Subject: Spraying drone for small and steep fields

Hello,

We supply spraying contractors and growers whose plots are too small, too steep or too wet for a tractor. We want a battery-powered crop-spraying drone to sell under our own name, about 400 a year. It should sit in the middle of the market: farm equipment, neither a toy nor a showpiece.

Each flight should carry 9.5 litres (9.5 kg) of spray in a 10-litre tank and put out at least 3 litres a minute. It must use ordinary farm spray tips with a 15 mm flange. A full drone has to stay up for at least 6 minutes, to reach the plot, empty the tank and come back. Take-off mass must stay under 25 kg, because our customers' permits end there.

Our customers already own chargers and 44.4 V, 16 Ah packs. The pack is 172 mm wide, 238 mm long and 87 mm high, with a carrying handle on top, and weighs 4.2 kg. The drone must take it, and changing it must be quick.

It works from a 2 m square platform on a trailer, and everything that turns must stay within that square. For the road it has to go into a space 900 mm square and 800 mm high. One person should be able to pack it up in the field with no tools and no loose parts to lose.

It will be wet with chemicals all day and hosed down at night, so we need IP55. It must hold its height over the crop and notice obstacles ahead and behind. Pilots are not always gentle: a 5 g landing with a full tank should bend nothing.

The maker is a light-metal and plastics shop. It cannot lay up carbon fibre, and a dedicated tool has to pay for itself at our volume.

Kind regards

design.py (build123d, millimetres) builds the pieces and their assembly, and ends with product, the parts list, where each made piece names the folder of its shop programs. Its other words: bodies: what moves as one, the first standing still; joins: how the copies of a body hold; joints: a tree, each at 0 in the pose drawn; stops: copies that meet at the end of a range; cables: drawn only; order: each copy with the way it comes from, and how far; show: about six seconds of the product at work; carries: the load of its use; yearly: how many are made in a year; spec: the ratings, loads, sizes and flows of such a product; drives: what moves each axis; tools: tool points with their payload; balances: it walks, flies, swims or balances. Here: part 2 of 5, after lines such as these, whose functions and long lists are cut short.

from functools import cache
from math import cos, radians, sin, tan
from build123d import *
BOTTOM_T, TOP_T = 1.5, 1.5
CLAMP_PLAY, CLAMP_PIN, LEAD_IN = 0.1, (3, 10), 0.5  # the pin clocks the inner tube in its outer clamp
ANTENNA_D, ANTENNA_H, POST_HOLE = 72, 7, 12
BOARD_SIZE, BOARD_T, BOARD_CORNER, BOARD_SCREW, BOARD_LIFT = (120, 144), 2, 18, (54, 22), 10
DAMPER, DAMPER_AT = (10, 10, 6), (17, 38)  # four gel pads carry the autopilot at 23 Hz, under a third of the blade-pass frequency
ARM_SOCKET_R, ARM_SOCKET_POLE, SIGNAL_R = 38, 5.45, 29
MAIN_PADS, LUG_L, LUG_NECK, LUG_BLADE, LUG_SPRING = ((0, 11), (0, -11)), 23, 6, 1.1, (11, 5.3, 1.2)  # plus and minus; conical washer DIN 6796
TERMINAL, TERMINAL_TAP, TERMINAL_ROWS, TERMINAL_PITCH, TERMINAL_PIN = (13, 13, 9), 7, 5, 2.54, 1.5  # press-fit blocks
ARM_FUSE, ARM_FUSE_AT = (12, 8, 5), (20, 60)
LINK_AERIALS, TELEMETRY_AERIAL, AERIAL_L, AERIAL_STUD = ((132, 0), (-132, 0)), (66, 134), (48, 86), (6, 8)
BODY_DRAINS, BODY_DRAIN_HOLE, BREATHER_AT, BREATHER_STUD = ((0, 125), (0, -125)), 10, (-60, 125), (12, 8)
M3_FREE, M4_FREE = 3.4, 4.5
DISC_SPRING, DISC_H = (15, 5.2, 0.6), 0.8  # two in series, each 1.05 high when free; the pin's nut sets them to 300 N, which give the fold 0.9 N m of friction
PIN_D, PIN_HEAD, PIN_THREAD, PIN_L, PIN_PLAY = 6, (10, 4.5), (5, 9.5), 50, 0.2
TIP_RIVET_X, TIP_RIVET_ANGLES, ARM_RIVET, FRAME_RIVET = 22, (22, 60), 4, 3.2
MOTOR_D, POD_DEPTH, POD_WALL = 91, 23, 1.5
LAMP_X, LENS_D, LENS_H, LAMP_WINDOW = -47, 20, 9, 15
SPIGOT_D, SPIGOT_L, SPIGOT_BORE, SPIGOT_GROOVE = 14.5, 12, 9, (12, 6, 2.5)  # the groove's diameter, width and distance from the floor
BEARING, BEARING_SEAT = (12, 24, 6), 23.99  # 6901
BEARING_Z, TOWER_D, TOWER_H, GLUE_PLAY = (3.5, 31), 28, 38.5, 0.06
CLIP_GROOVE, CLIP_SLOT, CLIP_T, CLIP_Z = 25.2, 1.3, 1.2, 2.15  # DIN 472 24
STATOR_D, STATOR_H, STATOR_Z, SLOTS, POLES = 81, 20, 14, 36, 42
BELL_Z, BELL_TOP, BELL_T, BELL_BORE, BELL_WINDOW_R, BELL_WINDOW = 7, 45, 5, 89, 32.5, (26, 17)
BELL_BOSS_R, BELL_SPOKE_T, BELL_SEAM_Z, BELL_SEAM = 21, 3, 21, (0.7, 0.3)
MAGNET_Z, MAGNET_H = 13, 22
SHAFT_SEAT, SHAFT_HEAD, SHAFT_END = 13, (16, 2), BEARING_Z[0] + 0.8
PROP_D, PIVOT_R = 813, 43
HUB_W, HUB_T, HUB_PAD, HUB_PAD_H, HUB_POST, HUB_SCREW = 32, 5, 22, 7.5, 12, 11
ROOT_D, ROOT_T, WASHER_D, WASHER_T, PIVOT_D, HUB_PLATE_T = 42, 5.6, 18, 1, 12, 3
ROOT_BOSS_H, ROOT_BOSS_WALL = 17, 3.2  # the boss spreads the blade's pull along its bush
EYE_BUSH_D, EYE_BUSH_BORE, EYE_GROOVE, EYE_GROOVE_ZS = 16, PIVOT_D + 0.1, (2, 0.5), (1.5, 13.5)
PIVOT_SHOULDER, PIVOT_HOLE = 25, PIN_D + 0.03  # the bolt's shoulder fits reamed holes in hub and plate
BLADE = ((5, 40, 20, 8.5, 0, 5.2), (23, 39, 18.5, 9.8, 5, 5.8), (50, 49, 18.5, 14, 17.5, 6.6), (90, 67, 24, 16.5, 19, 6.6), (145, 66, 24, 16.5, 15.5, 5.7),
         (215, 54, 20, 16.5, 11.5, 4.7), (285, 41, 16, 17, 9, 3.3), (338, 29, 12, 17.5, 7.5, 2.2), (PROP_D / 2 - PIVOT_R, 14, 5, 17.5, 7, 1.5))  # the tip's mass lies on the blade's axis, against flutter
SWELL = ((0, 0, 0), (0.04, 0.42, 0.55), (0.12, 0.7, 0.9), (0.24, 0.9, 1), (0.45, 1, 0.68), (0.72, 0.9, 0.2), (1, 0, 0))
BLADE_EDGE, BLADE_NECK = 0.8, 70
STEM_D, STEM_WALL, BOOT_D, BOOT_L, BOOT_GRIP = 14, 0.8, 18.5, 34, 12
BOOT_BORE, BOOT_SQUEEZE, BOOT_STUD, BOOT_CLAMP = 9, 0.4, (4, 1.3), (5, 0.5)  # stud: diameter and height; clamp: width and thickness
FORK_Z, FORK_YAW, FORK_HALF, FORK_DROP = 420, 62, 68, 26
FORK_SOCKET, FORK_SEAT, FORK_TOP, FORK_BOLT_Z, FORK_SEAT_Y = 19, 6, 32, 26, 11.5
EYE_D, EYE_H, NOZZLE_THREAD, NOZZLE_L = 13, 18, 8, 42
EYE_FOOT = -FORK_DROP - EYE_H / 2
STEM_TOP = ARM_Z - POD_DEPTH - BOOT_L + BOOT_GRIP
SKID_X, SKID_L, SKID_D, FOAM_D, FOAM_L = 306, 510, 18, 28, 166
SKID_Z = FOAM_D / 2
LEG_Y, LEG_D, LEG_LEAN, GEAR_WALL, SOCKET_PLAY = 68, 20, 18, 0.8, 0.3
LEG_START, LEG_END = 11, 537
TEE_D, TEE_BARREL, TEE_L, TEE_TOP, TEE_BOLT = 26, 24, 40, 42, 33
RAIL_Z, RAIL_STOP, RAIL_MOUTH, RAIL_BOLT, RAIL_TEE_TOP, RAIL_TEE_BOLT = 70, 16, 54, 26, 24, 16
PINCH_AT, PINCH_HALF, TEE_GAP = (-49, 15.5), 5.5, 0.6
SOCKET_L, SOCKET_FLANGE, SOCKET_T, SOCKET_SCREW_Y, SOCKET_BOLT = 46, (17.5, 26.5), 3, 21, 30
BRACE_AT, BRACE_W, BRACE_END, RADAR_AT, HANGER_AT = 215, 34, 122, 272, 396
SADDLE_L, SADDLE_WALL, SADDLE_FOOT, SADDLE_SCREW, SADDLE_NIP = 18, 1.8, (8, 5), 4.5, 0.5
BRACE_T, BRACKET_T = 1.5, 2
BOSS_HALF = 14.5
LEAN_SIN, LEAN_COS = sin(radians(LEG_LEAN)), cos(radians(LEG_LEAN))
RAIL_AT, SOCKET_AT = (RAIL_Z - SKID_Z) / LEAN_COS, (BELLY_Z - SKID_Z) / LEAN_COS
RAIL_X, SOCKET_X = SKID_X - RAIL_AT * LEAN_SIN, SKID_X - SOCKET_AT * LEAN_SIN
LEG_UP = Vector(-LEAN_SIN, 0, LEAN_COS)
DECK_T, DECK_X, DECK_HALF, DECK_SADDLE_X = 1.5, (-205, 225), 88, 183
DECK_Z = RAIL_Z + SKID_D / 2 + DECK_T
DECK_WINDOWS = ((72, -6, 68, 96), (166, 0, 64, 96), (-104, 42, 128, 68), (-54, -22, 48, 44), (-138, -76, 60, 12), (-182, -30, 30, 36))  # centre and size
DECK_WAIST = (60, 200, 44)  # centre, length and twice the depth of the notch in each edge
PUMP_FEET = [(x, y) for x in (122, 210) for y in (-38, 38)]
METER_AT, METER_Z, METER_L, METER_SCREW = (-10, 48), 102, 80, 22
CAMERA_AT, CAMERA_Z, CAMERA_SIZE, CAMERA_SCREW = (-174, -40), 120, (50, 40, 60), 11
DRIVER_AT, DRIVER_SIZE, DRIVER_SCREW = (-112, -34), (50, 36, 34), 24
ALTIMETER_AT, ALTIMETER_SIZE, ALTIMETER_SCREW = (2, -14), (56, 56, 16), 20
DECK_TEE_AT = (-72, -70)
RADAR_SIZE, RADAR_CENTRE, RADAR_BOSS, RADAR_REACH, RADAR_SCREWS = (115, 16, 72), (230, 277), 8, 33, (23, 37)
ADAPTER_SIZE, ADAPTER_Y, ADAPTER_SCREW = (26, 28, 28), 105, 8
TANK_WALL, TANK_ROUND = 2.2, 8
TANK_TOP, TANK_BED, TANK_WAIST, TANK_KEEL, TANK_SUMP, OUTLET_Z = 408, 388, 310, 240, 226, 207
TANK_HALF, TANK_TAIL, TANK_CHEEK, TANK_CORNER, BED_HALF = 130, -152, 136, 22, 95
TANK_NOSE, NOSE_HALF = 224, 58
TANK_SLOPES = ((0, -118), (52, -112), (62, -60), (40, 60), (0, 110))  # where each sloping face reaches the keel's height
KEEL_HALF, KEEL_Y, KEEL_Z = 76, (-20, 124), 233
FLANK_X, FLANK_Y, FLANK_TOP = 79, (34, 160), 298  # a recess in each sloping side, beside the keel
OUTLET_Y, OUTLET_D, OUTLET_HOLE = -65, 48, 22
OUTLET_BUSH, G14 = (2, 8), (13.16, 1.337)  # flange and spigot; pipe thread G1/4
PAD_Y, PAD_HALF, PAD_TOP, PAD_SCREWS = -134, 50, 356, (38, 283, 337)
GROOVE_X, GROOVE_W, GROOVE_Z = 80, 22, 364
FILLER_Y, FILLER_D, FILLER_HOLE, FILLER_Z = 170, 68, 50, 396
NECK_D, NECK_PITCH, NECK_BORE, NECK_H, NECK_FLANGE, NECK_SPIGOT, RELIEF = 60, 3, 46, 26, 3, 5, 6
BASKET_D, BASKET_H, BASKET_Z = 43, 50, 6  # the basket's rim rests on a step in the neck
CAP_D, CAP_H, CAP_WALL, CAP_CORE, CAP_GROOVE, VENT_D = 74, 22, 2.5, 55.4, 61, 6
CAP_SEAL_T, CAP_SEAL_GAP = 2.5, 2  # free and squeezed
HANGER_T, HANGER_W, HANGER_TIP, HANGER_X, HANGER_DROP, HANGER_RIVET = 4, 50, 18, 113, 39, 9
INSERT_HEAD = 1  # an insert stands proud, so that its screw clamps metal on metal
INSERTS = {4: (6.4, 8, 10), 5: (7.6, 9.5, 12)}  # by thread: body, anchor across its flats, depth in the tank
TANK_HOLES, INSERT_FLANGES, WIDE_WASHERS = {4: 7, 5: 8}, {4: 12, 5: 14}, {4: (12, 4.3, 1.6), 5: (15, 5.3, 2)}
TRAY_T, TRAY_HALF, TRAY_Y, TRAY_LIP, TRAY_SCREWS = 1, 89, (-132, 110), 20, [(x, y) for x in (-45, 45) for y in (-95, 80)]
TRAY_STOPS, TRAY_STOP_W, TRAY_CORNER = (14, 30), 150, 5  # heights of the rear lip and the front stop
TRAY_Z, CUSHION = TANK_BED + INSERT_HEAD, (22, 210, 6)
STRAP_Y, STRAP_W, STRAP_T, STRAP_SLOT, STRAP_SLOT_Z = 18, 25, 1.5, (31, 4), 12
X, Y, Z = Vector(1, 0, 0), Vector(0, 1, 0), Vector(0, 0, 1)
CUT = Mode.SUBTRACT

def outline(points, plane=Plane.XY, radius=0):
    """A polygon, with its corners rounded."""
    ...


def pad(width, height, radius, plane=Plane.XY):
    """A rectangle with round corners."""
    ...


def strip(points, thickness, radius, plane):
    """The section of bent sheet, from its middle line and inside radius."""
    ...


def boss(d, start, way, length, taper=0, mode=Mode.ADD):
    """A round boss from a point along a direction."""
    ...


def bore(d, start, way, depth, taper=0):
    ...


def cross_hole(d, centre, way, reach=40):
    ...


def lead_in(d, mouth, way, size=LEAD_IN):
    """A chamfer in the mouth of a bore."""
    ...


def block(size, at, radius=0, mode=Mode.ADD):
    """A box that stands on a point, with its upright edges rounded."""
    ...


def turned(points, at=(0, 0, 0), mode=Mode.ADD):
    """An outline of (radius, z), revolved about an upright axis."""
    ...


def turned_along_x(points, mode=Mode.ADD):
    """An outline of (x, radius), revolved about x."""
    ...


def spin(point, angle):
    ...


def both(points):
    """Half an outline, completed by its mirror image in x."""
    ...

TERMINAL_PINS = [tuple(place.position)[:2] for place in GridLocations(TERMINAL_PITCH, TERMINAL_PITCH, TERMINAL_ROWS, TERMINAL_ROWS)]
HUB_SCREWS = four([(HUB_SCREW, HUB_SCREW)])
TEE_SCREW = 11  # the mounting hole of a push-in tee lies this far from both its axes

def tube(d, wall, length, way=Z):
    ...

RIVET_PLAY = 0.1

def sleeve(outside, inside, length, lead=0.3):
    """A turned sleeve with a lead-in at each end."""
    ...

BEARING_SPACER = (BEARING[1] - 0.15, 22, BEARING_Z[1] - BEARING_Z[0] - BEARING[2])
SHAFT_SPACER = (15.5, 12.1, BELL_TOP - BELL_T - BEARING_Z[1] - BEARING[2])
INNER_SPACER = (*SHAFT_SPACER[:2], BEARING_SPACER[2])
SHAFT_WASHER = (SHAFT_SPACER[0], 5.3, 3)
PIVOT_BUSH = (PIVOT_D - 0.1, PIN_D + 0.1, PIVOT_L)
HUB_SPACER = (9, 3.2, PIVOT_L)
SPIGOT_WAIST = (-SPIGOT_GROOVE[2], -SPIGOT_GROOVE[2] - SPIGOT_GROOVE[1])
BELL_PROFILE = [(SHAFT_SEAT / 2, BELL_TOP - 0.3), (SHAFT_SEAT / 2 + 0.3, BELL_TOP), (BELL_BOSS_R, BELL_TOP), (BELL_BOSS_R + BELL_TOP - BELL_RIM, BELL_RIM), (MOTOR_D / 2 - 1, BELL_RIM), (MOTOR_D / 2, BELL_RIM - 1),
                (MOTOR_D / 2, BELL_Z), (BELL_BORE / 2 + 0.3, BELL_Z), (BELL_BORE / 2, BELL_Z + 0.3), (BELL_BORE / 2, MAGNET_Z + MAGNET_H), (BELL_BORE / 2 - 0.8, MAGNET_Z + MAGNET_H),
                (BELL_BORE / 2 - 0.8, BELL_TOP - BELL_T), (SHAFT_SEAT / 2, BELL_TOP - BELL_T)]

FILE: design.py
def make_motor_bell():
    with BuildPart() as bell:
        turned(BELL_PROFILE)
        (wide, deep), r = BELL_SEAM, MOTOR_D / 2
        turned([(r - deep, BELL_SEAM_Z), (r + 1, BELL_SEAM_Z), (r + 1, BELL_SEAM_Z + wide), (r - deep, BELL_SEAM_Z + wide)], mode=CUT)
        with BuildSketch(Plane.XY.offset(BELL_TOP)):
            with PolarLocations(BELL_WINDOW_R, 6, 30):
                SlotOverall(*BELL_WINDOW, rotation=90)
            with Locations(*HUB_SCREWS):
                Circle(4 / 2)
        extrude(amount=-BELL_T, mode=CUT)
    return bell.part


SHAFT_TAP, SHAFT_HOLLOW = (5, 12), (8, 22)
SHAFT_PROFILE = [(0, BELL_TOP + SHAFT_HEAD[1]), (SHAFT_HEAD[0] / 2 - 0.4, BELL_TOP + SHAFT_HEAD[1]), (SHAFT_HEAD[0] / 2, BELL_TOP + SHAFT_HEAD[1] - 0.4), (SHAFT_HEAD[0] / 2, BELL_TOP),
                 (SHAFT_SEAT / 2 + 0.02, BELL_TOP), (SHAFT_SEAT / 2 + 0.02, BELL_TOP - BELL_T + 1), (BEARING[0] / 2, BELL_TOP - BELL_T + 0.3), (BEARING[0] / 2, SHAFT_END + 0.5),
                 (BEARING[0] / 2 - 0.5, SHAFT_END), (0, SHAFT_END)]


def make_motor_shaft():
    with BuildPart() as shaft:
        turned(SHAFT_PROFILE)
        bore(SHAFT_TAP[0], (0, 0, SHAFT_END), Z, SHAFT_TAP[1])
        bore(4.2, (0, 0, SHAFT_END), Z, SHAFT_TAP[1] + 3)
        bore(SHAFT_HOLLOW[0], (0, 0, BELL_TOP + SHAFT_HEAD[1]), -Z, SHAFT_HOLLOW[1])
    return shaft.part


def make_bearing_spacer():
    return sleeve(*BEARING_SPACER)


def make_inner_spacer():
    return sleeve(*INNER_SPACER)


def make_shaft_spacer():
    return sleeve(*SHAFT_SPACER, lead=0)


def make_shaft_washer():
    return sleeve(*SHAFT_WASHER, lead=0)


# Propeller

HUB_PIVOTS = [(-PIVOT_R, 0), (PIVOT_R, 0)]
HUB_RECESS, HUB_SINK = (SHAFT_HEAD[0] + 0.1, SHAFT_HEAD[1] + 0.3), (PIN_HEAD[0] + 0.5, 4.5)


def hub_plan():
    with BuildSketch() as plan:
        SlotCenterToCenter(2 * PIVOT_R, HUB_PAD)
        RectangleRounded(HUB_W + 4, HUB_W, 5)
        fillet([v for v in plan.vertices() if abs(abs(v.X) - HUB_W / 2 - 2) < 0.5 and abs(abs(v.Y) - HUB_PAD / 2) < 0.01], 5)
    return plan.sketch


def make_prop_hub():
    with BuildPart() as hub:
        extrude(hub_plan(), amount=HUB_T)
        boss(HUB_POST, (0, 0, 0), Z, HUB_PAD_H)
        for x, y in HUB_PIVOTS:
            boss(HUB_PAD, (x, y, 0), Z, HUB_PAD_H)
            cross_hole(PIVOT_HOLE, (x, y, 0), Z)
            bore(HUB_SINK[0], (x, y, 0), Z, HUB_SINK[1])
        for x, y in HUB_SCREWS:
            cross_hole(M4_FREE, (x, y, 0), Z)
        bore(HUB_RECESS[0], (0, 0, 0), Z, HUB_RECESS[1])
        cross_hole(3, (0, 0, 0), Z)
    return hub.part


def make_hub_plate():
    """Its waist leaves room for a key on the hub's screws."""
    with BuildPart() as plate:
        with BuildSketch() as plan:
            Rectangle(2 * PIVOT_R, HUB_POST)
            with Locations(*HUB_PIVOTS):
                Circle(HUB_PAD / 2 - 1)
            fillet([v for v in plan.vertices() if abs(v.X) < PIVOT_R], 12)
            Circle(M3_FREE / 2, mode=CUT)
            with Locations(*HUB_PIVOTS):
                Circle(PIVOT_HOLE / 2, mode=CUT)
        extrude(amount=HUB_PLATE_T)
    return plate.part


def make_pivot_bush():
    return sleeve(*PIVOT_BUSH)


def make_blade_bush():
    """The blade is moulded round it, and keys into its grooves."""
    wide, deep = EYE_GROOVE
    with BuildPart() as bush:
        tube(EYE_BUSH_D, (EYE_BUSH_D - EYE_BUSH_BORE) / 2, ROOT_BOSS_H)
        for z in EYE_GROOVE_ZS:
            turned([(EYE_BUSH_D / 2 - deep, z), (EYE_BUSH_D, z), (EYE_BUSH_D, z + wide), (EYE_BUSH_D / 2 - deep, z + wide)], mode=CUT)
    return bush.part


def make_hub_spacer():
    return sleeve(*HUB_SPACER)


def aerofoil(x, chord, nose_y, nose_z, angle, thick):
    """A flat-bottomed section with blunt edges."""
    def point(share, rise):
        return nose_y - share * chord * cos(radians(angle)), nose_z - share * chord * sin(radians(angle)) + rise
    belly = (thick - BLADE_EDGE) * max(0.12, min(0.5, 0.62 - x / 160))
    back, edge = thick - BLADE_EDGE - belly, BLADE_EDGE / 2
    neck = max(0, 1 - (x / BLADE_NECK) ** 2)
    swell = [(share, neck * full + (1 - neck) * wing) for share, full, wing in SWELL]
    with BuildSketch(Plane.YZ.offset(x)) as section:
        with BuildLine():
            Spline([point(share, edge + back * part) for share, part in swell])
            Line(point(1, edge), point(1, -edge))
            Spline([point(share, -edge - belly * part) for share, part in reversed(swell)])
            Line(point(0, -edge), point(0, edge))
        make_face()
    return section.sketch


@cache
def make_blade_ccw():
    r, hub, middle = ROOT_D / 2, EYE_BUSH_D / 2 + ROOT_BOSS_WALL, ROOT_BOSS_H / 2
    low, high = middle - ROOT_T / 2, middle + ROOT_T / 2
    with BuildPart() as blade:
        loft([aerofoil(*row) for row in BLADE])
        turned([(0, 0), (hub - 0.1, 0), (hub, low, 0.5), (r - 0.1, low), (r, middle - 1), (r, middle + 1), (r - 0.1, high), (hub, high, 0.5), (hub - 0.1, ROOT_BOSS_H), (0, ROOT_BOSS_H)])
        cross_hole(EYE_BUSH_D - 2 * EYE_GROOVE[1], (0, 0, 0), Z)
        add(make_blade_bush(), mode=CUT)
    return blade.part


def make_blade_cw():
    with BuildPart() as blade:
        add(mirror(make_blade_ccw(), Plane.XZ, mode=Mode.PRIVATE))
    return blade.part


# Spray stem

STEM_L = STEM_TOP - FORK_Z - FORK_SEAT


def make_stem_boot():
    """Drawn free. Holds the stem under the pod, and gives when the stem is knocked. A rib fills the spigot's groove and two studs the stem's holes, each under a clamp."""
    stem, spigot, rib = [(d - BOOT_SQUEEZE) / 2 for d in (STEM_D, SPIGOT_D, SPIGOT_GROOVE[0])]
    r, waist, (high, low), (stud, proud) = BOOT_D / 2, BOOT_BORE / 2, SPIGOT_WAIST, BOOT_STUD
    with BuildPart() as boot:
        turned([(spigot, 0), (r, 0), (r, -BOOT_L, 1), (stem + 0.5, -BOOT_L), (stem, 0.5 - BOOT_L), (stem, BOOT_GRIP - BOOT_L), (waist, BOOT_GRIP - BOOT_L), (waist, -SPIGOT_L),
                (spigot - 0.3, -SPIGOT_L), (spigot - 0.2, low), (rib, low), (rib, high - 1), (spigot, high)])
        for side in (1, -1):
            boss(stud, (0, side * (stem + 0.5), BOOT_GRIP / 2 - BOOT_L), -side * Y, proud + 0.5)
    return boot.part


def make_stem():
    with BuildPart() as stem:
        tube(STEM_D, STEM_WALL, STEM_L)
        cross_hole(M3_FREE, (0, 0, FORK_BOLT_Z - FORK_SEAT), Y)
        cross_hole(BOOT_STUD[0], (0, 0, STEM_L - BOOT_GRIP / 2), Y)
    return stem.part


def make_fork(drilled=True):
    knee, eye = 30, FORK_HALF - 4
    with BuildPart() as fork:
        extrude(outline(both([(4, 9), (knee, 3), (eye, 8.5 - FORK_DROP), (eye, -3.5 - FORK_DROP), (knee - 2, -8), (4, -3)]), Plane.XZ), amount=5, both=True, taper=1.5)
        for side in (1, -1):
            for face in (5, -5):
                dish = [(side * x, z) for x, z in ((7, 5.6), (knee - 0.5, 0.4), (eye - 0.5, 5.8 - FORK_DROP), (eye - 0.5, -0.3 - FORK_DROP), (knee - 1.4, -5.4), (7, -1))]
                extrude(outline(dish, Plane.XZ.offset(face)), amount=3.6, dir=Y * face, taper=2, mode=CUT)
            boss(EYE_D, (side * FORK_HALF, 0, EYE_FOOT), Z, EYE_H)
            cross_hole(NOZZLE_THREAD if drilled else NOZZLE_THREAD - 1.5, (side * FORK_HALF, 0, -FORK_DROP), Z)
            boss(8, (0, side * 6, FORK_BOLT_Z), side * Y, FORK_SEAT_Y - 6, 2)
        boss(FORK_SOCKET, (0, 0, -5), Z, FORK_TOP + 5)
        bore(STEM_D + SOCKET_PLAY, (0, 0, FORK_SEAT), Z, FORK_TOP)
        lead_in(STEM_D + SOCKET_PLAY, (0, 0, FORK_TOP), -Z)
        bore(STEM_D - 2, (0, 0, FORK_SEAT), -Z, 12, -1)
        if drilled:
            cross_hole(M3_FREE, (0, 0, FORK_BOLT_Z), Y)
    return fork.part


# Landing gear

RAIL_HALF = RAIL_X - RAIL_STOP
LEG_BOLTS = (TEE_BOLT, RAIL_AT + RAIL_TEE_BOLT, SOCKET_AT - SOCKET_BOLT)
SKID_WALL, SKID_PILOT, SKID_SEAT = 1.2, 2.3, 13.2
LEG_RIVETS = (BRACE_AT, HANGER_AT - HANGER_RIVET)  # they place and clock brace and hanger, which the saddles then clamp
RAIL_TEE_HOLES = (Vector(-RAIL_BOLT, 0, 0), LEG_UP * RAIL_TEE_BOLT, Vector(PINCH_AT[0], 0, PINCH_AT[1]))


def make_leg():
    with BuildPart() as leg:
        tube(LEG_D, GEAR_WALL, LEG_END - LEG_START)
        for at in LEG_BOLTS:
            cross_hole(M3_FREE, (0, 0, at - LEG_START), Y)
        for at in LEG_RIVETS:
            bore(FRAME_RIVET + RIVET_PLAY, (0, 0, at - LEG_START), -X, LEG_D)
    return leg.part


def make_skid():
    with BuildPart() as skid:
        tube(SKID_D, SKID_WALL, SKID_L, Y)
        for y in (-LEG_Y, LEG_Y):
            bore(SKID_PILOT, (0, SKID_L / 2 + y, 0), -X, SKID_D)
    return skid.part


def make_rail():
    with BuildPart() as rail:
        tube(SKID_D, GEAR_WALL, 2 * RAIL_HALF, X)
        for x in (RAIL_BOLT - RAIL_STOP, 2 * RAIL_HALF - RAIL_BOLT + RAIL_STOP):
            cross_hole(M3_FREE, (x, 0, 0), Y)
        bore(FRAME_RIVET + RIVET_PLAY, (RAIL_HALF + DECK_SADDLE_X, 0, 0), Z, SKID_D)
    return rail.part


def make_skid_sleeve():
    with BuildPart() as part:
        tube(FOAM_D, (FOAM_D - SKID_D) / 2, FOAM_L, Y)
    return part.part


def bolt_seats(at):
    """Flat seats for the head and the nut of a cross bolt."""
    for side in (1, -1):
        boss(8.4, Vector(at) + side * 8 * Y, side * Y, BOSS_HALF - 8, 2)


def make_skid_tee(drilled=True):
    with BuildPart() as tee:
        boss(TEE_BARREL, (0, -TEE_L / 2, 0), Y, TEE_L)
        turned([(0, 0), (TEE_BARREL / 2 - 1, 0), (TEE_D / 2, 12), (TEE_D / 2, TEE_TOP), (0, TEE_TOP)])
        bolt_seats((0, 0, TEE_BOLT))
        boss(8, (-10, 0, 0), -X, SKID_SEAT - 10, 2)
        cross_hole(SKID_D + SOCKET_PLAY, (0, 0, 0), Y)
        bore(LEG_D + SOCKET_PLAY, (0, 0, LEG_START), Z, TEE_TOP)
        lead_in(LEG_D + SOCKET_PLAY, (0, 0, TEE_TOP), -Z)
        for side in (1, -1):
            lead_in(SKID_D + SOCKET_PLAY, side * TEE_L / 2 * Y, -side * Y)
        if drilled:
            cross_hole(M3_FREE, (0, 0, TEE_BOLT), Y)
            bore(3.1, (0, 0, 0), -X, 20)
    return tee.part


def make_rail_tee_front():
    """One of two shells that three bolts draw round leg and rail. Its origin lies where their axes cross."""
    low, r, lean = TEE_TOP - RAIL_AT, TEE_D / 2, 0.2
    with BuildPart() as tee:
        boss(TEE_D, LEG_UP * low, LEG_UP, RAIL_TEE_TOP - low)
        for end, out in ((low, -LEG_UP), (RAIL_TEE_TOP, LEG_UP)):
            split(bisect_by=Plane(LEG_UP * end, z_dir=out * r + Y * lean), keep=Keep.BOTTOM)
        turned_along_x([(0, 0), (0, TEE_BARREL / 2), (11 - RAIL_MOUTH, TEE_BARREL / 2), (10 - RAIL_MOUTH, r), (-RAIL_MOUTH, r), (-RAIL_MOUTH, 0)])
        for at in RAIL_TEE_HOLES[:2]:
            boss(8.4, at + 8 * Y, Y, BOSS_HALF - 8, 2)
        boss(9, RAIL_TEE_HOLES[2], Y, PINCH_HALF, 2)
        split(bisect_by=Plane(-X * RAIL_MOUTH, z_dir=-X * r + Y * lean), keep=Keep.BOTTOM)
        split(bisect_by=Plane.XZ.offset(-TEE_GAP / 2), keep=Keep.BOTTOM)
        cross_hole(LEG_D, (0, 0, 0), LEG_UP)
        turned_along_x([(-RAIL_MOUTH - 1, 0), (-RAIL_MOUTH - 1, SKID_D / 2), (-RAIL_STOP, SKID_D / 2), (0.4 - RAIL_STOP, SKID_D / 2 - 0.6), (0, SKID_D / 2 - 0.6), (0, 0)], CUT)
        for at in RAIL_TEE_HOLES:
            cross_hole(M3_FREE, at, Y)
    return tee.part


def make_rail_tee_rear():
    with BuildPart() as tee:
        add(mirror(make_rail_tee_front(), Plane.XZ, mode=Mode.PRIVATE))
    return tee.part


def make_leg_socket(drilled=True):
    """Its origin lies where the leg's axis meets the bottom plate."""
    down, (wide, long) = Plane(LEG_UP * 10, x_dir=Y, z_dir=-LEG_UP), SOCKET_FLANGE
    with BuildPart() as socket:
        boss(TEE_D + 1.4, down.origin, -LEG_UP, SOCKET_L + 10, 0.7)
        extrude(pad(2 * BOSS_HALF + 0.8, 7, 1, down), amount=SOCKET_BOLT + 15, taper=0.57)
        split(bisect_by=Plane.XY, keep=Keep.BOTTOM)
        extrude(outline(both([(4.5, -long), (wide, 0), (4.5, long)]), radius=3), amount=SOCKET_T / LEAN_COS, dir=-LEG_UP)
        bore(LEG_D + SOCKET_PLAY, LEG_UP * (LEG_END - SOCKET_AT), -LEG_UP, SOCKET_L)
        lead_in(LEG_D + SOCKET_PLAY, -LEG_UP * SOCKET_L, LEG_UP)
        bore(LEG_D - 2, LEG_UP * (LEG_END - SOCKET_AT), LEG_UP, 20, 1)
        if drilled:
            cross_hole(M3_FREE, -LEG_UP * SOCKET_BOLT, Y)
            for y in (-SOCKET_SCREW_Y, SOCKET_SCREW_Y):
                cross_hole(M4_FREE, (0, y, 0), Z, 5)
    return socket.part


def saddle_section(d):
    """It wraps a tube and stops just short of the plate, at +y, against which its screws draw the tube."""
    r, top = d / 2, d / 2 - SADDLE_NIP
    with BuildSketch() as section:
        Circle(r + SADDLE_WALL)
        split(bisect_by=Plane.XZ, keep=Keep.TOP)
        Rectangle(d + 2 * SADDLE_WALL, top, align=(Align.CENTER, Align.MIN))
        with Locations((0, top)):
            Rectangle(d + 2 * SADDLE_FOOT[0], SADDLE_FOOT[1], align=(Align.CENTER, Align.MAX))
        Circle(r, mode=CUT)
        Rectangle(d, d, align=(Align.CENTER, Align.MIN), mode=CUT)
    return section.sketch


def saddle_screws(d):
    return -d / 2 - SADDLE_SCREW, d / 2 + SADDLE_SCREW


def saddle(d):
    with BuildPart() as part:
        extrude(saddle_section(d), amount=SADDLE_L / 2, both=True)
        for x in saddle_screws(d):
            bore(3, (x, d / 2, 0), -Y, SADDLE_FOOT[1] + SADDLE_NIP)
    return part.part


def make_leg_saddle():
    return saddle(LEG_D)


def make_rail_saddle():
    return saddle(SKID_D)


BRACE_SCREWS = [(leg + y, 0) for leg in (-LEG_Y, LEG_Y) for y in saddle_screws(LEG_D)]

ADAPTER_SCREWS = [(ADAPTER_Y, -ADAPTER_SCREW), (ADAPTER_Y, ADAPTER_SCREW)]


def make_leg_brace():
    start = -LEG_Y - 21
    with BuildPart() as brace:
        with BuildSketch():
            with Locations((start, 0)):
                RectangleRounded(BRACE_END - start, BRACE_W, 4, align=(Align.MIN, Align.CENTER))
            with Locations(*BRACE_SCREWS, *ADAPTER_SCREWS):
                Circle(M3_FREE / 2, mode=CUT)
            with Locations((-LEG_Y, 0), (LEG_Y, 0)):
                Circle((FRAME_RIVET + RIVET_PLAY) / 2, mode=CUT)
        extrude(amount=BRACE_T)
    return brace.part


RADAR_BRACKET = [(LEG_D / 2 + BRACKET_T / 2, -20), (LEG_D / 2 + BRACKET_T / 2, RADAR_REACH - BRACKET_T / 2), (RADAR_SCREWS[1] + 7, RADAR_REACH - BRACKET_T / 2)]


def make_radar_bracket():
    """z runs along the leg."""
    with BuildPart() as bracket:
        extrude(strip(RADAR_BRACKET, BRACKET_T, BRACKET_T, Plane.XY), amount=BRACE_W / 2, both=True)
        for y in saddle_screws(LEG_D):
            cross_hole(M3_FREE, (LEG_D / 2, y, 0), X, 4)
        for x in RADAR_SCREWS:
            cross_hole(M3_FREE, (x, RADAR_REACH, 0), Y, 4)
    return bracket.part


HANGER_Z = TANK_TOP + INSERT_HEAD + HANGER_T / 2
HANGER_KNEE = SKID_X - (HANGER_Z - SKID_Z) * LEAN_SIN / LEAN_COS - (LEG_D + HANGER_T) / 2 / LEAN_COS
HANGER = [(HANGER_X - 9, HANGER_Z), (HANGER_KNEE, HANGER_Z), (HANGER_KNEE + HANGER_DROP * LEAN_SIN, HANGER_Z - HANGER_DROP * LEAN_COS)]
LEG_OUT = Vector(LEAN_COS, 0, LEAN_SIN)


def make_tank_hanger():
    """Widest at its knee, where the bending is greatest: with tank and battery full it bears 10 g."""
    on_leg = Vector(SKID_X, 0, SKID_Z) + LEG_UP * HANGER_AT
    with BuildPart() as hanger:
        extrude(strip(HANGER, HANGER_T, HANGER_T, Plane.XZ), amount=HANGER_W / 2, both=True)
        for side in (1, -1):
            corner = [(HANGER[0][0], side * HANGER_TIP / 2), (HANGER_KNEE - 10, side * HANGER_W / 2), (HANGER[0][0], side * HANGER_W / 2)]
            extrude(outline(corner, Plane.XY.offset(HANGER_Z)), amount=HANGER_T, both=True, mode=CUT)
        cross_hole(TANK_HOLES[5], (HANGER_X, 0, HANGER_Z), Z, 4)
        for y in saddle_screws(LEG_D):
            bore(M3_FREE, on_leg + Y * y, -LEG_OUT, LEG_D)
        bore(FRAME_RIVET + RIVET_PLAY, on_leg - LEG_UP * HANGER_RIVET, -LEG_OUT, LEG_D)
    return hanger.part


# Deck

def pair(at, dx, dy):
    return [(at[0] - dx, at[1] - dy), (at[0] + dx, at[1] + dy)]


DECK_SCREWS = [(x, rail + y) for x in (-DECK_SADDLE_X, DECK_SADDLE_X) for rail in (-LEG_Y, LEG_Y) for y in saddle_screws(SKID_D)]
CAMERA_WEB = CAMERA_AT[1] + 19
CAMERA_BRACKET = [(CAMERA_WEB + 24, DECK_Z + BRACKET_T / 2), (CAMERA_WEB, DECK_Z + BRACKET_T / 2), (CAMERA_WEB, CAMERA_Z - BRACKET_T / 2), (CAMERA_AT[1] - 16, CAMERA_Z - BRACKET_T / 2)]
CAMERA_FEET = pair((CAMERA_AT[0], CAMERA_WEB + 15), CAMERA_SCREW, 0)
METER_FEET = pair((METER_AT[0], METER_AT[1] - METER_SCREW), 16, 0)
DECK_BOLTS = [*CAMERA_FEET, *METER_FEET, *pair(DRIVER_AT, 0, DRIVER_SCREW)]
DECK_TEE_SCREW = (DECK_TEE_AT[0] + TEE_SCREW, DECK_TEE_AT[1] + TEE_SCREW)
DECK_RIVETS = [(DECK_SADDLE_X, rail) for rail in (-LEG_Y, LEG_Y)]
ALTIMETER_SCREWS = pair(ALTIMETER_AT, ALTIMETER_SCREW, 0)


def make_deck():
    with BuildPart() as deck:
        with BuildSketch():
            with Locations((sum(DECK_X) / 2, 0)):
                RectangleRounded(DECK_X[1] - DECK_X[0], 2 * DECK_HALF, 8)
            for x, y, long, wide in DECK_WINDOWS:
                with Locations((x, y)):
                    RectangleRounded(long, wide, 5, mode=CUT)
            with Locations((DECK_WAIST[0], DECK_HALF), (DECK_WAIST[0], -DECK_HALF)):
                RectangleRounded(*DECK_WAIST[1:], 10, mode=CUT)
            with Locations(*DECK_SCREWS, *DECK_BOLTS, DECK_TEE_SCREW, *ALTIMETER_SCREWS):
                Circle(M3_FREE / 2, mode=CUT)
            with Locations(*DECK_RIVETS):
                Circle((FRAME_RIVET + RIVET_PLAY) / 2, mode=CUT)
            with Locations(*PUMP_FEET):
                Circle(M4_FREE / 2, mode=CUT)
        extrude(amount=DECK_T)
    return deck.part


def make_camera_bracket():
    with BuildPart() as bracket:
        extrude(strip(CAMERA_BRACKET, BRACKET_T, BRACKET_T, Plane.YZ.offset(CAMERA_AT[0])), amount=CAMERA_SCREW + 8, both=True)
        for x, y in CAMERA_FEET + pair(CAMERA_AT, CAMERA_SCREW, 0):
            cross_hole(M3_FREE, (x, y, CAMERA_Z), Z, 60)
    return bracket.part


# Tank

HANGER_SCREWS = [(x, y) for x in (-HANGER_X, HANGER_X) for y in (-LEG_Y, LEG_Y)]
PAD_INSERTS = [(x, PAD_Y, z) for x in (-PAD_SCREWS[0], PAD_SCREWS[0]) for z in PAD_SCREWS[1:]]
TANK_INSERTS = {4: [*[((x, y, TANK_BED), Z) for x, y in TRAY_SCREWS], *[(at, -Y) for at in PAD_INSERTS]], 5: [((x, y, TANK_TOP), Z) for x, y in HANGER_SCREWS]}


def tank_facets():
    """Three corners of each outer face on the right side, anticlockwise seen from outside."""
    half, tail, corner, lean = TANK_HALF, TANK_TAIL, TANK_CORNER, 3.5
    waist = [Vector(x, y, TANK_WAIST) for x, y in ((0, tail), (half - corner, tail), (half, tail + corner), (half, TANK_CHEEK), (NOSE_HALF, TANK_NOSE), (0, TANK_NOSE))]
    walls = [(a, b, a + Z * 100 + Z.cross(b - a).normalized() * lean) for a, b in zip(waist, waist[1:])]
    slopes = [(b, a, Vector(x, y, TANK_KEEL)) for a, b, (x, y) in zip(waist, waist[1:], TANK_SLOPES)]
    belly = [(Vector(0, -118, TANK_KEEL + 4), Vector(0, -90, TANK_SUMP), Vector(10, -90, TANK_SUMP)), (Vector(26, 0, TANK_SUMP), Vector(62, 0, TANK_KEEL + 2), Vector(26, -10, TANK_SUMP)),
             (Vector(0, -40, TANK_SUMP), Vector(0, 100, TANK_KEEL + 4), Vector(10, 100, TANK_KEEL + 4))]
    return walls + slopes + belly


def tank_hull(wall, top, more=()):
    """The faceted body up to a height, within more faces, its edges rounded."""
    with BuildPart() as hull:
        block((2 * TANK_HALF + 20, 500, top - TANK_SUMP - 2 * TANK_ROUND), (0, 30, TANK_SUMP + TANK_ROUND))
        for a, b, c in tank_facets():
            out = (b - a).cross(c - a).normalized()
            for side in (1, -1) if abs(out.X) > 0.01 else (1,):
                split(bisect_by=Plane((side * a.X, a.Y, a.Z), z_dir=(side * out.X, out.Y, out.Z)).offset(-TANK_ROUND), keep=Keep.BOTTOM)
        for at, out in more:
            split(bisect_by=Plane(at, z_dir=out).offset(-TANK_ROUND), keep=Keep.BOTTOM)
        offset(amount=TANK_ROUND - wall)
    return hull.part


def pillow(points, z, height, taper, radius):
    """A drafted block with all its edges rounded; it hangs from z if its height is negative."""
    with BuildPart() as part:
        extrude(outline(points, Plane.XY.offset(z)), amount=abs(height), dir=Z * height, taper=taper)
        offset(amount=radius)
    return part.part


@cache
def tank_form(wall):
    """The tank as a solid, less a wall all round."""
    r = TANK_ROUND
    with BuildPart() as form:
        add(tank_hull(wall, TANK_BED))
        for side in (1, -1):
            add(tank_hull(wall, TANK_TOP, [((side * BED_HALF, 0, TANK_BED), (-side, 0, 0.3)), ((0, TANK_TAIL + 5, TANK_BED), (0, -1, 0.4)), ((0, TANK_CHEEK + 10, TANK_BED), (0, 1, 0.6)), ((0, 0, TANK_WAIST + 30), -Z)]))
        add(pillow(both([(PAD_HALF + 22, TANK_TAIL - 20), (PAD_HALF - r, PAD_Y - r)]), PAD_TOP - r, -150, -0.6, r + wall), mode=CUT)
        for x in (-GROOVE_X, GROOVE_X):
            add(pillow([(x + dx, y) for dx, y in both([(GROOVE_W / 2 - 5, TANK_TAIL - 20), (GROOVE_W / 2 - 7, TANK_TAIL + 6)])], GROOVE_Z + 5, 60, -2, 5 + wall), mode=CUT)
        for side in (1, -1):
            flank = [(side * x, y) for x, y in ((FLANK_X + r, FLANK_Y[0] + r), (TANK_HALF + 20, FLANK_Y[0] + r), (TANK_HALF + 20, FLANK_Y[1]), (FLANK_X + r, FLANK_Y[1]))]
            add(pillow(flank[::side], FLANK_TOP - r, -70, -2, r + wall), mode=CUT)
        add(pillow(both([(KEEL_HALF - r, KEEL_Y[0] + r), (KEEL_HALF - r, KEEL_Y[1] - r)]), TANK_WAIST, KEEL_Z + r - TANK_WAIST, 3, r - wall))
        sump, flare = OUTLET_D / 2 - wall, TANK_SUMP - 3 + 0.4 * wall
        boss(FILLER_D - wall, (0, FILLER_Y, FILLER_Z - wall), -Z, 14 - wall, -36)
        turned([(0, OUTLET_Z + wall), (sump - 0.4, OUTLET_Z + wall), (sump + 0.3, flare), (sump + 10.3, flare + 10), (0, flare + 10)], (0, OUTLET_Y, 0))
        fillet(form.edges().group_by(Axis.Z)[0], 6 - wall)
    return form.part


def insert_body(size, plane):
    """What the wall holds of an insert: a waist, and behind it a hexagon against pulling out and turning."""
    body, anchor, deep = INSERTS[size]
    boss(body, plane.origin + plane.z_dir * INSERT_HEAD, -plane.z_dir, deep)
    with BuildSketch(plane.offset(-deep)) as flange:
        RegularPolygon(anchor / 2, 6, major_radius=False)
    extrude(flange.sketch, amount=deep / 3)


def tank_inserts():
    with BuildPart() as inserts:
        for size, places in TANK_INSERTS.items():
            for at, way in places:
                insert_body(size, Plane(at, z_dir=way))
    return inserts.part


def insert_boss(size):
    """The wall closes over a moulded-in insert at an even thickness."""
    (body, anchor, deep), wall = INSERTS[size], TANK_WALL
    waist, bulge, shoulder = body / 2 + wall, 0.54 * anchor + wall, -2 * deep / 3
    with BuildPart() as part:
        turned([(0, 0), (waist, 0), (waist, shoulder + wall), (bulge, shoulder + 0.4 * wall), (bulge, -deep - 0.4 * wall), (bulge - 0.6 * wall, -deep - wall), (0, -deep - wall)])
    return part.part


@cache
def tank_room():
    """The inside, unbroken at the inserts."""
    with BuildPart() as room:
        add(tank_form(TANK_WALL))
        for size, places in TANK_INSERTS.items():
            with Locations(*[Plane(at, z_dir=way) for at, way in places]):
                add(insert_boss(size), mode=CUT)
    return room.part


def make_tank():
    with BuildPart() as tank:
        add(tank_form(0))
        add(tank_room(), mode=CUT)
        add(tank_inserts(), mode=CUT)
        bore(FILLER_HOLE, (0, FILLER_Y, FILLER_Z), -Z, 2 * TANK_WALL)
        bore(OUTLET_HOLE, (0, OUTLET_Y, OUTLET_Z), Z, 2 * TANK_WALL)
    return tank.part


def make_outlet_bush():
    """Spin-welded into the sump, and tapped G1/4."""
    r, (flange, top) = OUTLET_HOLE / 2, OUTLET_BUSH
    with BuildPart() as bush:
        turned([(G14[0] / 2, -flange), (r + 3, -flange), (r + 3, 0), (r, 0), (r, top - 0.5), (r - 0.5, top), (G14[0] / 2, top)])
    return bush.part


NECK_PROFILE = [(NECK_BORE / 2, NECK_H), (NECK_D / 2 - 2, NECK_H), (NECK_D / 2, NECK_H - 2), (NECK_D / 2, NECK_FLANGE + RELIEF), (NECK_D / 2 - 2, NECK_FLANGE + RELIEF), (NECK_D / 2 - 2, NECK_FLANGE),
                (NECK_D / 2 + 2, NECK_FLANGE), (NECK_D / 2 + 2, 0), (FILLER_HOLE / 2, 0), (FILLER_HOLE / 2, 0.5 - NECK_SPIGOT), (FILLER_HOLE / 2 - 0.5, -NECK_SPIGOT),
                (BASKET_D / 2, -NECK_SPIGOT), (BASKET_D / 2, BASKET_Z), (NECK_BORE / 2, BASKET_Z)]


def make_filler_neck():
    """Spin-welded into the tank's nose, and threaded M60 x 3."""
    with BuildPart() as neck:
        turned(NECK_PROFILE)
    return neck.part


def make_filler_cap(threaded=True):
    """Its origin is the face that bears on the seal, which snaps into the groove behind the thread."""
    r = CAP_D / 2 - 4.5
    with BuildPart() as cap:
        turned([(0, CAP_WALL), (r - 0.6, CAP_WALL), (r, CAP_WALL - 1), (r + 0.5, CAP_WALL - CAP_H), (0, CAP_WALL - CAP_H)])
        with BuildSketch(Plane.XY.offset(CAP_WALL - CAP_H)):
            with PolarLocations(r + 1, 12):
                Rectangle(7, 3)
        extrude(amount=CAP_H - 2, taper=1)
        bore(CAP_CORE, (0, 0, 0), -Z, CAP_H, -1)
        if threaded:
            bore(NECK_D, (0, 0, 0), -Z, CAP_H)
            bore(CAP_GROOVE, (0, 0, 0), -Z, RELIEF)
        cross_hole(VENT_D, (0, 0, 0), Z)
    return cap.part


def make_cap_seal():
    return sleeve(CAP_GROOVE, NECK_BORE, CAP_SEAL_T, lead=0)  # drawn free


TRAY_SIDE = TRAY_HALF - TRAY_T / 2
TRAY = [(-TRAY_SIDE, TRAY_LIP), (-TRAY_SIDE, TRAY_T / 2), (TRAY_SIDE, TRAY_T / 2), (TRAY_SIDE, TRAY_LIP)]
TRAY_ENDS = [(TRAY_Y[0] + TRAY_T / 2, TRAY_STOPS[0]), (TRAY_Y[0] + TRAY_T / 2, TRAY_T / 2), (TRAY_Y[1] - TRAY_T / 2, TRAY_T / 2), (TRAY_Y[1] - TRAY_T / 2, TRAY_STOPS[1])]


def make_battery_tray():
    """The battery slides over the rear lip to the front stop and drops between them; the strap keeps it down."""
    with BuildPart() as tray:
        extrude(strip(TRAY, TRAY_T, TRAY_T, Plane.XZ.offset(-TRAY_Y[0] - TRAY_CORNER)), amount=TRAY_Y[1] - TRAY_Y[0] - 2 * TRAY_CORNER, dir=Y)
        extrude(strip(TRAY_ENDS, TRAY_T, TRAY_T, Plane.YZ), amount=TRAY_STOP_W / 2, both=True)
        with BuildSketch():
            with Locations(*TRAY_SCREWS):
                Circle(TANK_HOLES[4] / 2)
            for side in (-1, 1):
                with Locations((side * 29, -8)):
                    with GridLocations(0, 19, 1, 8):
                        SlotOverall(48, 10, rotation=side * 20)
        extrude(amount=TRAY_T, mode=CUT)
        with BuildSketch(Plane.YZ):
            with Locations((STRAP_Y, STRAP_SLOT_Z)):
                SlotOverall(*STRAP_SLOT)
        extrude(amount=TRAY_HALF, both=True, mode=CUT)
    return tray.part


def make_battery_cushion():
    with BuildPart() as cushion:
        block(CUSHION, (0, 0, 0), 4)
    return cushion.part


# Bought parts

def cap_screw(d, length):
    """ISO 4762"""
    head, key = {3: (5.5, 2.5), 4: (7, 3)}[d]
    with BuildPart() as screw:
        turned([(0, -length), (d * 0.38, -length), (d / 2, d * 0.12 - length), (d / 2, 0), (head / 2, 0), (head / 2, d * 0.9), (head / 2 - d * 0.09, d), (0, d)])
        with BuildSketch(Plane.XY.offset(d)):
            RegularPolygon(key / 2, 6, major_radius=False)
        extrude(amount=-d * 0.55, mode=CUT)
    return screw.part


def button_screw(d, length):
    """ISO 7380"""
    head, high, key = 1.9 * d, 0.55 * d, {3: 2, 4: 2.5, 5: 3}[d]
    with BuildPart() as screw:
        turned([(0, -length), (d * 0.38, -length), (d / 2, d * 0.12 - length), (d / 2, 0), (head / 2, 0), (head / 2, high * 0.15), (head * 0.45, high * 0.4), (key * 0.62, high), (0, high)])
        with BuildSketch(Plane.XY.offset(high)):
            RegularPolygon(key / 2, 6, major_radius=False)
        extrude(amount=-high * 0.6, mode=CUT)
    return screw.part


def hexagon(flats, z, height):
    with BuildSketch(Plane.XY.offset(z)) as sketch:
        RegularPolygon(flats / 2, 6, major_radius=False)
    extrude(sketch.sketch, amount=height)


def locknut(d):
    """ISO 10511"""
    flats, body, high = {3: (5.5, 2.4, 4), 4: (7, 3.2, 5), 5: (8, 4.7, 6.2)}[d]
    with BuildPart() as nut:
        hexagon(flats, 0, body)
        boss(flats - 0.4, (0, 0, body), Z, high - body, 12)
        cross_hole(d, (0, 0, 0), Z)
    return nut.part


def shoulder_screw(shoulder):
    """ISO 7379"""
    (head, high), (thread, long), end = PIN_HEAD, PIN_THREAD, -shoulder
    with BuildPart() as pin:
        turned([(0, high), (head / 2 - 0.5, high), (head / 2, high - 0.5), (head / 2, 0), (PIN_D / 2, 0), (PIN_D / 2, end), (thread / 2, end), (thread / 2, end - long + 0.6), (thread / 2 - 0.6, end - long), (0, end - long)])
        with BuildSketch(Plane.XY.offset(high)):
            RegularPolygon(1.5, 6, major_radius=False)
        extrude(amount=-2.5, mode=CUT)
    return pin.part


def blind_rivet(d, grip):
    """ISO 15977, as set in a tube's wall."""
    r, back = d / 2, -grip - 0.15
    with BuildPart() as rivet:
        turned([(0, 0.1 * d), (0.3 * d, 0.1 * d), (0.3 * d, 0.4 * d), (0.7 * d, 0.3 * d), (d, 0.12 * d), (d, 0), (r, 0), (r, back), (0.72 * d, back - 0.3 * d), (0.54 * d, back - d), (0, back - d)])
    return rivet.part


def make_disc_spring():
    """As fitted."""
    outside, inside, thick = DISC_SPRING
    with BuildPart() as disc:
        turned([(outside / 2, 0), (outside / 2, thick), (inside / 2, DISC_H), (inside / 2, DISC_H - thick)])
    return disc.part


def make_clamp_pin():
    """ISO 8752"""
    return sleeve(CLAMP_PIN[0], 1.8, CLAMP_PIN[1])


def make_skid_screw():
    with BuildPart() as screw:
        turned([(0, -9.5), (0.3, -9.5), (1.45, -7.2), (1.45, 0), (2.75, 0), (2.75, 1.4), (1.8, 2.4), (0, 2.4)])
    return screw.part


def make_bearing_inner():
    return sleeve(15.8, BEARING[0], BEARING[2], lead=0)


def make_bearing_outer():
    return sleeve(BEARING[1], 16.4, BEARING[2])


def make_bearing_circlip():
    """DIN 472, with its gap at -y."""
    r, gap = CLIP_GROOVE / 2, 5.2
    with BuildPart() as ring:
        with BuildSketch():
            Circle(r + 2)
            with Locations((0, -0.5)):
                Circle(r - 2.1, mode=CUT)
            for side in (1, -1):
                with Locations(Rot(0, 0, side * 27) * Pos(-side * 1.3, -r)):
                    Rectangle(6.6, 8.8)
            Circle(r, mode=Mode.INTERSECT)
            Rectangle(gap, 2 * r, align=(Align.CENTER, Align.MAX), mode=CUT)
            with Locations(*[spin((0, 2.4 - r), side * 27) for side in (1, -1)]):
                Circle(1, mode=CUT)
        extrude(amount=CLIP_T)
    return ring.part


def o_ring(inside, cord):
    with BuildPart() as ring:
        Torus((inside + cord) / 2, cord / 2)
    return ring.part


def make_boot_clamp():
    """A stepless low-profile band, as closed; its origin is its middle."""
    (wide, thick), inside = BOOT_CLAMP, BOOT_D - 0.8
    with BuildPart() as clamp:
        boss(inside + 2 * thick, (0, 0, -wide / 2), Z, wide)
        block((4 * thick, 7, wide), (inside / 2, 0, -wide / 2), 0.8)
        cross_hole(inside, (0, 0, 0), Z)
    return clamp.part


COIL_R, YOKE_T = (28.5, STATOR_D / 2 - 2.5), 2.5


def make_stator_core():
    with BuildPart() as core:
        with BuildSketch():
            Circle(STATOR_D / 2)
            Circle(COIL_R[0] - YOKE_T, mode=CUT)
            Circle(TOWER_D / 2 + 1.4)
            for angle in (0, 60, 120):
                Rectangle(2 * COIL_R[0] - YOKE_T, 1.4, rotation=angle)
            Circle(TOWER_D / 2, mode=CUT)
            with PolarLocations(COIL_R[0], SLOTS, 180 / SLOTS):
                Polygon((0, -1.25), (COIL_R[1] - COIL_R[0], -2.1), (12.5, -0.6), (12.5, 0.6), (COIL_R[1] - COIL_R[0], 2.1), (0, 1.25), align=None, mode=CUT)
        extrude(amount=STATOR_H)
        bore(TOWER_D + 0.8, (0, 0, 0), Z, 0.6, 45)
    return core.part


def make_stator_winding():
    """The coils' ends above and below the core, and the turns that lie in its slots."""
    with BuildPart() as winding:
        with BuildSketch():
            with PolarLocations(COIL_R[0], SLOTS, 180 / SLOTS):
                Polygon((0.3, -1.1), (9.2, -1.9), (9.2, 1.9), (0.3, 1.1), align=None)
        extrude(amount=STATOR_H)
        for z, way in ((0, -1), (STATOR_H, 1)):
            turned([(COIL_R[0], z), (COIL_R[1], z), (COIL_R[1] - 0.5, z + way * 3), (COIL_R[1] - 2.5, z + way * 4.5), (COIL_R[0] + 1.5, z + way * 4.5), (COIL_R[0], z + way * 3)])
    return winding.part


def make_magnet_ring():
    with BuildPart() as ring:
        with BuildSketch():
            Circle(BELL_BORE / 2 - 0.02)
            Circle(BELL_BORE / 2 - 1.5, mode=CUT)
            with PolarLocations(STATOR_D / 2 + 0.5, POLES):
                Rectangle(2.3, 5, align=(Align.MIN, Align.CENTER))
        extrude(amount=MAGNET_H)
        chamfer(ring.faces().sort_by(Axis.Z)[-1].outer_wire().edges(), 0.4)
    return ring.part


ESC_SIZE, ESC_X = (48, 40, 14), 11
PHASE_AT, PHASE_D, PHASE_L, PHASE_SOCKET_L = (-8, 28, 10.5), 15, 9, 14  # the mouth of the motor's socket, on the controller's side, clear of the pod's floor
PHASE_SEAT, PHASE_KEY, PHASE_NOSE = (12, 5.5), 9, 10  # the round seat of the O-ring, the keyed tip behind it, and the length of both
PHASE_RING, PHASE_GROOVE, PHASE_LATCH = (9.5, 1.5), (9.6, 2), (4, 1, 0.6)  # latch: width, thickness and catch


def phase_key(less=0):
    """Its flat lets the plug in one way only."""
    with BuildSketch(Plane(PHASE_AT, x_dir=Y, z_dir=X)) as section:
        Circle(PHASE_KEY / 2 - less)
        with Locations((0, PHASE_KEY / 2 - less - 1)):
            Rectangle(PHASE_KEY, 3, align=(Align.CENTER, Align.MIN), mode=CUT)
    return section.sketch


def phase_latch(points):
    """An outline of (x from the socket's mouth, height over the socket)."""
    extrude(outline(points, Plane(Vector(PHASE_AT) + Z * PHASE_D / 2, x_dir=X, z_dir=-Y)), amount=PHASE_LATCH[0] / 2, both=True)


def make_speed_controller():
    catch = PHASE_LATCH[2]
    with BuildPart() as unit:
        block((*ESC_SIZE[:2], ESC_SIZE[2]), (0, 0, 0), 4)
        chamfer(unit.edges().group_by(Axis.Z)[-1], 1)
        block((10, 6, 7), (PHASE_AT[0] + 9, ESC_SIZE[1] / 2, 6))
        boss(PHASE_D, PHASE_AT, X, PHASE_SOCKET_L)
        phase_latch([(0.5, -0.5), (2.5, catch), (4, catch), (4, -0.5)])
        bore(PHASE_SEAT[0], PHASE_AT, X, PHASE_SEAT[1] + 0.2)
        lead_in(PHASE_SEAT[0], PHASE_AT, X)
        extrude(phase_key(), amount=PHASE_NOSE + 0.5, mode=CUT)
    return unit.part


def make_phase_plug():
    """In the controller's coordinates. Its leads are potted into its back, an O-ring seals its nose and a latch holds it."""
    (_, thick, catch), middle = PHASE_LATCH, Vector(PHASE_AT) + X * PHASE_SEAT[1] / 2
    arm, nose = catch + 0.1, PHASE_SEAT[0] - 0.2
    with BuildPart() as plug:
        boss(PHASE_D, PHASE_AT, -X, PHASE_L)
        boss(nose, PHASE_AT, X, PHASE_SEAT[1])
        bore(nose + 1, middle - X * PHASE_GROOVE[1] / 2, X, PHASE_GROOVE[1])
        boss(PHASE_GROOVE[0], PHASE_AT, X, PHASE_SEAT[1])
        extrude(phase_key(0.05), amount=PHASE_NOSE)
        phase_latch([(-PHASE_L, -0.5), (2 - PHASE_L, -0.5), (2 - PHASE_L, arm), (4, arm), (4, 0.05), (5, 0.05), (7, arm + 0.5), (7, arm + thick), (-PHASE_L, arm + thick)])
    return plug.part


def make_lamp():
    """Its potting fills the lens to the brim, above the pod's floor."""
    r = LAMP_WINDOW / 2 - 1.5
    with BuildPart() as lamp:
        turned([(0, 0), (r - 0.4, 0), (r, LENS_H - 0.5), (0, LENS_H - 0.5)])
    return lamp.part


def make_antenna():
    r = ANTENNA_D / 2
    with BuildPart() as antenna:
        turned([(0, 0), (r - 1, 0), (r, 1), (r, ANTENNA_H - 2), (r - 2, ANTENNA_H), (0, ANTENNA_H)])
    return antenna.part


AUTOPILOT, RADIO, RADIO_X = (46, 96, 14), (28, 56, 12), 48
RADIO_Y, RADIO_SOCKET, LINK_SOCKETS = 15, 8, (7, -7)


def make_autopilot():
    with BuildPart() as unit:
        block(AUTOPILOT, (0, 0, 0), 5)
        block((38, 38, 17), (0, 0, AUTOPILOT[2]), 3)
        for y in (-41, -30, 30, 41):
            for x in (-11, 11):
                block((14, 5, 4), (x, y, AUTOPILOT[2] - 4), mode=CUT)
    return unit.part


def make_damper():
    with BuildPart() as damper:
        block(DAMPER, (0, 0, 0), 1)
    return damper.part


def radio(sockets):
    with BuildPart() as unit:
        block(RADIO, (0, 0, 0), 2)
        for x in sockets:
            boss(6, (x, -RADIO[1] / 2, RADIO[2] / 2), -Y, RADIO_SOCKET)
    return unit.part


def aerial(length):
    """A quarter-wave whip that hangs under the bottom plate, which is its ground plane."""
    (stud, high), r = AERIAL_STUD, 4
    with BuildPart() as whip:
        turned([(0, high), (stud / 2 - 0.4, high), (stud / 2, high - 0.4), (stud / 2, 0), (r + 1.5, 0), (r + 1.5, -3), (r, -4), (r - 1, 2 - length), (r - 2, -length), (0, -length)])
    return whip.part


def make_aerial_nut():
    """ISO 4035"""
    with BuildPart() as nut:
        hexagon(10, 0, 3.2)
        cross_hole(AERIAL_STUD[0], (0, 0, 0), Z)
    return nut.part


def make_main_lug():
    """DIN 46234; its barrel points along x."""
    with BuildPart() as lug:
        boss(11, (0, 0, 0), Z, LUG_BLADE)
        block((12, LUG_NECK, LUG_BLADE), (9, 0, 0))
        boss(7, (LUG_L - 9, 0, 3.6), X, 9)
        bore(4.5, (LUG_L - 9, 0, 3.6), X, 9)
        cross_hole(5.3, (0, 0, 0), Z)
    return lug.part


def make_main_terminal():
    """Its pins are pressed into the board. The lug is screwed to its top, so that no laminate lies in the clamp."""
    with BuildPart() as terminal:
        block(TERMINAL, (0, 0, 0))
        with BuildSketch():
            with Locations(*TERMINAL_PINS):
                RegularPolygon(TERMINAL_PIN / 2 + 0.04, 4, rotation=45)  # square pins, whose corners bite into the plated holes
        extrude(amount=-BOARD_T - 1)
        bore(5, (0, 0, TERMINAL[2]), -Z, TERMINAL_TAP)
    return terminal.part


def make_body_drain():
    """A duckbill: it lets water out of the body, and no spray in."""
    r = BODY_DRAIN_HOLE / 2
    with BuildPart() as valve:
        turned([(3, 0.8), (r + 1.5, 0.8), (r + 2, 0), (r, 0), (r, -BOTTOM_T), (r + 0.8, -BOTTOM_T), (r - 1, -BOTTOM_T - 2), (1.5, -BOTTOM_T - 9), (0.7, -BOTTOM_T - 9), (3, -BOTTOM_T - 2)])
    return valve.part


def make_breather():
    """Its membrane lies under the cap, and evens out the body's pressure for the autopilot's barometer."""
    stud, high = BREATHER_STUD
    with BuildPart() as vent:
        hexagon(16, -3, 3)
        turned([(0, high), (stud / 2 - 0.6, high), (stud / 2, high - 0.6), (stud / 2, -3), (7.5, -3), (7.5, -7, 1.5), (0, -7)])
        bore(6, (0, 0, high), -Z, high + 5)
        for way in (X, Y):
            cross_hole(1.6, (0, 0, -4), way)
    return vent.part


def make_breather_nut():
    with BuildPart() as nut:
        hexagon(17, 0, 5)
        cross_hole(BREATHER_STUD[0], (0, 0, 0), Z)
    return nut.part


XT90, XT90_MOUTH, XT90_GRIP = (21, 10.4), 24.6, 15  # width and height; from the pins to the mouth; what stands out of the plug


def xt90_section(x, less=0):
    """Two corners are cut off, so that the plug goes in one way only."""
    y, z, key = XT90[0] / 2 - less, XT90[1] / 2 - less, 3 - less / 2
    return outline([(-y, -z), (y - key, -z), (y, key - z), (y, z - key), (y - key, z), (-y, z)], Plane((x, 0, XT90[1] / 2), x_dir=Y, z_dir=X))


def make_arm_socket():
    """Its origin lies on the board, between its two pins."""
    with BuildPart() as socket:
        extrude(xt90_section(4), amount=XT90_MOUTH - 4)
        extrude(xt90_section(XT90_MOUTH, 1), amount=-10, mode=CUT)
        for y in (-ARM_SOCKET_POLE, ARM_SOCKET_POLE):
            boss(3.6, (0, y, -BOARD_T - 1), Z, BOARD_T + 8)
            boss(3.2, (0, y, XT90[1] / 2), X, 5)
    return socket.part


def make_arm_plug():
    with BuildPart() as plug:
        extrude(xt90_section(XT90_MOUTH), amount=XT90_GRIP)
        extrude(xt90_section(XT90_MOUTH, 1), amount=-9.5)
        for x in (4, 7, 10):
            block((1.5, XT90[0] - 8, 1), (XT90_MOUTH + x, 0, XT90[1] - 0.6), mode=CUT)
    return plug.part


def make_arm_fuse():
    """Soldered flat on the power board, in an arm's plus feed."""
    with BuildPart() as fuse:
        block(ARM_FUSE, (0, 0, 0), 0.5)
    return fuse.part


def grommet(hole, inside, flange, panel=BOTTOM_T):
    r, bore_r, lip = hole / 2, inside / 2, flange / 2
    with BuildPart() as ring:
        turned([(bore_r, 2), (lip - 1, 2), (lip, 0), (r, 0), (r, -panel), (lip, -panel), (lip - 1, -panel - 2), (bore_r, -panel - 2)])
    return ring.part


def make_vent_valve():
    """Lets air in as the pump draws, and out if the sun warms the tank; it stays shut against splashes."""
    r = VENT_D / 2
    with BuildPart() as valve:
        turned([(1.25, 3), (4.5, 3), (7, 1), (7, 0), (r, 0), (r, -CAP_WALL), (r + 0.6, -CAP_WALL), (r - 0.5, -CAP_WALL - 3), (1.25, -CAP_WALL - 3)])
    return valve.part


def tank_insert(size, flanged=False):
    """Blind; it is screwed to the mould's wall, and the tank is moulded round it."""
    with BuildPart() as insert:
        insert_body(size, Plane.XY)
        if flanged:
            boss(INSERT_FLANGES[size], (0, 0, 0), Z, INSERT_HEAD)
        bore(size, (0, 0, INSERT_HEAD), -Z, INSERTS[size][2] - 1)
    return insert.part


def make_filler_basket():
    """A cage for its gauze, finer than the outlet's. It lifts out by the bar in its mouth."""
    r, rim = BASKET_D / 2 - 0.3, NECK_BORE / 2 - 0.2
    with BuildPart() as basket:
        turned([(rim, 2), (rim, 0), (r, 0), (r - 2, -BASKET_H), (0, -BASKET_H), (0, 1 - BASKET_H), (r - 3, 1 - BASKET_H), (r - 1, 2)])
        for size in ((BASKET_D, 20, BASKET_H - 8), (20, BASKET_D, BASKET_H - 8)):
            block(size, (0, 0, 4 - BASKET_H), mode=CUT)
        block((2 * r, 2, 2), (0, 0, 0))
    return basket.part


def make_strainer():
    """A cage with four windows for its gauze. It sticks in the elbow, and comes out with it through the outlet."""
    with BuildPart() as strainer:
        turned([(3.4, -6), (ELBOW_BORE / 2 - 0.3, -6), (ELBOW_BORE / 2, -5), (ELBOW_BORE / 2, 0), (5.5, 0), (5.5, 40), (0, 40), (0, 39), (4.6, 39), (4.6, 1.5), (3.4, 1.5)])
        for size in ((12, 5, 35), (5, 12, 35)):
            block(size, (0, 0, 3), mode=CUT)
    return strainer.part


ELBOW_H, ELBOW_REACH, ELBOW_BORE, INLET_H, PORT_L, COLLAR_T = 25, 27, 8.4, 23, 7, 3
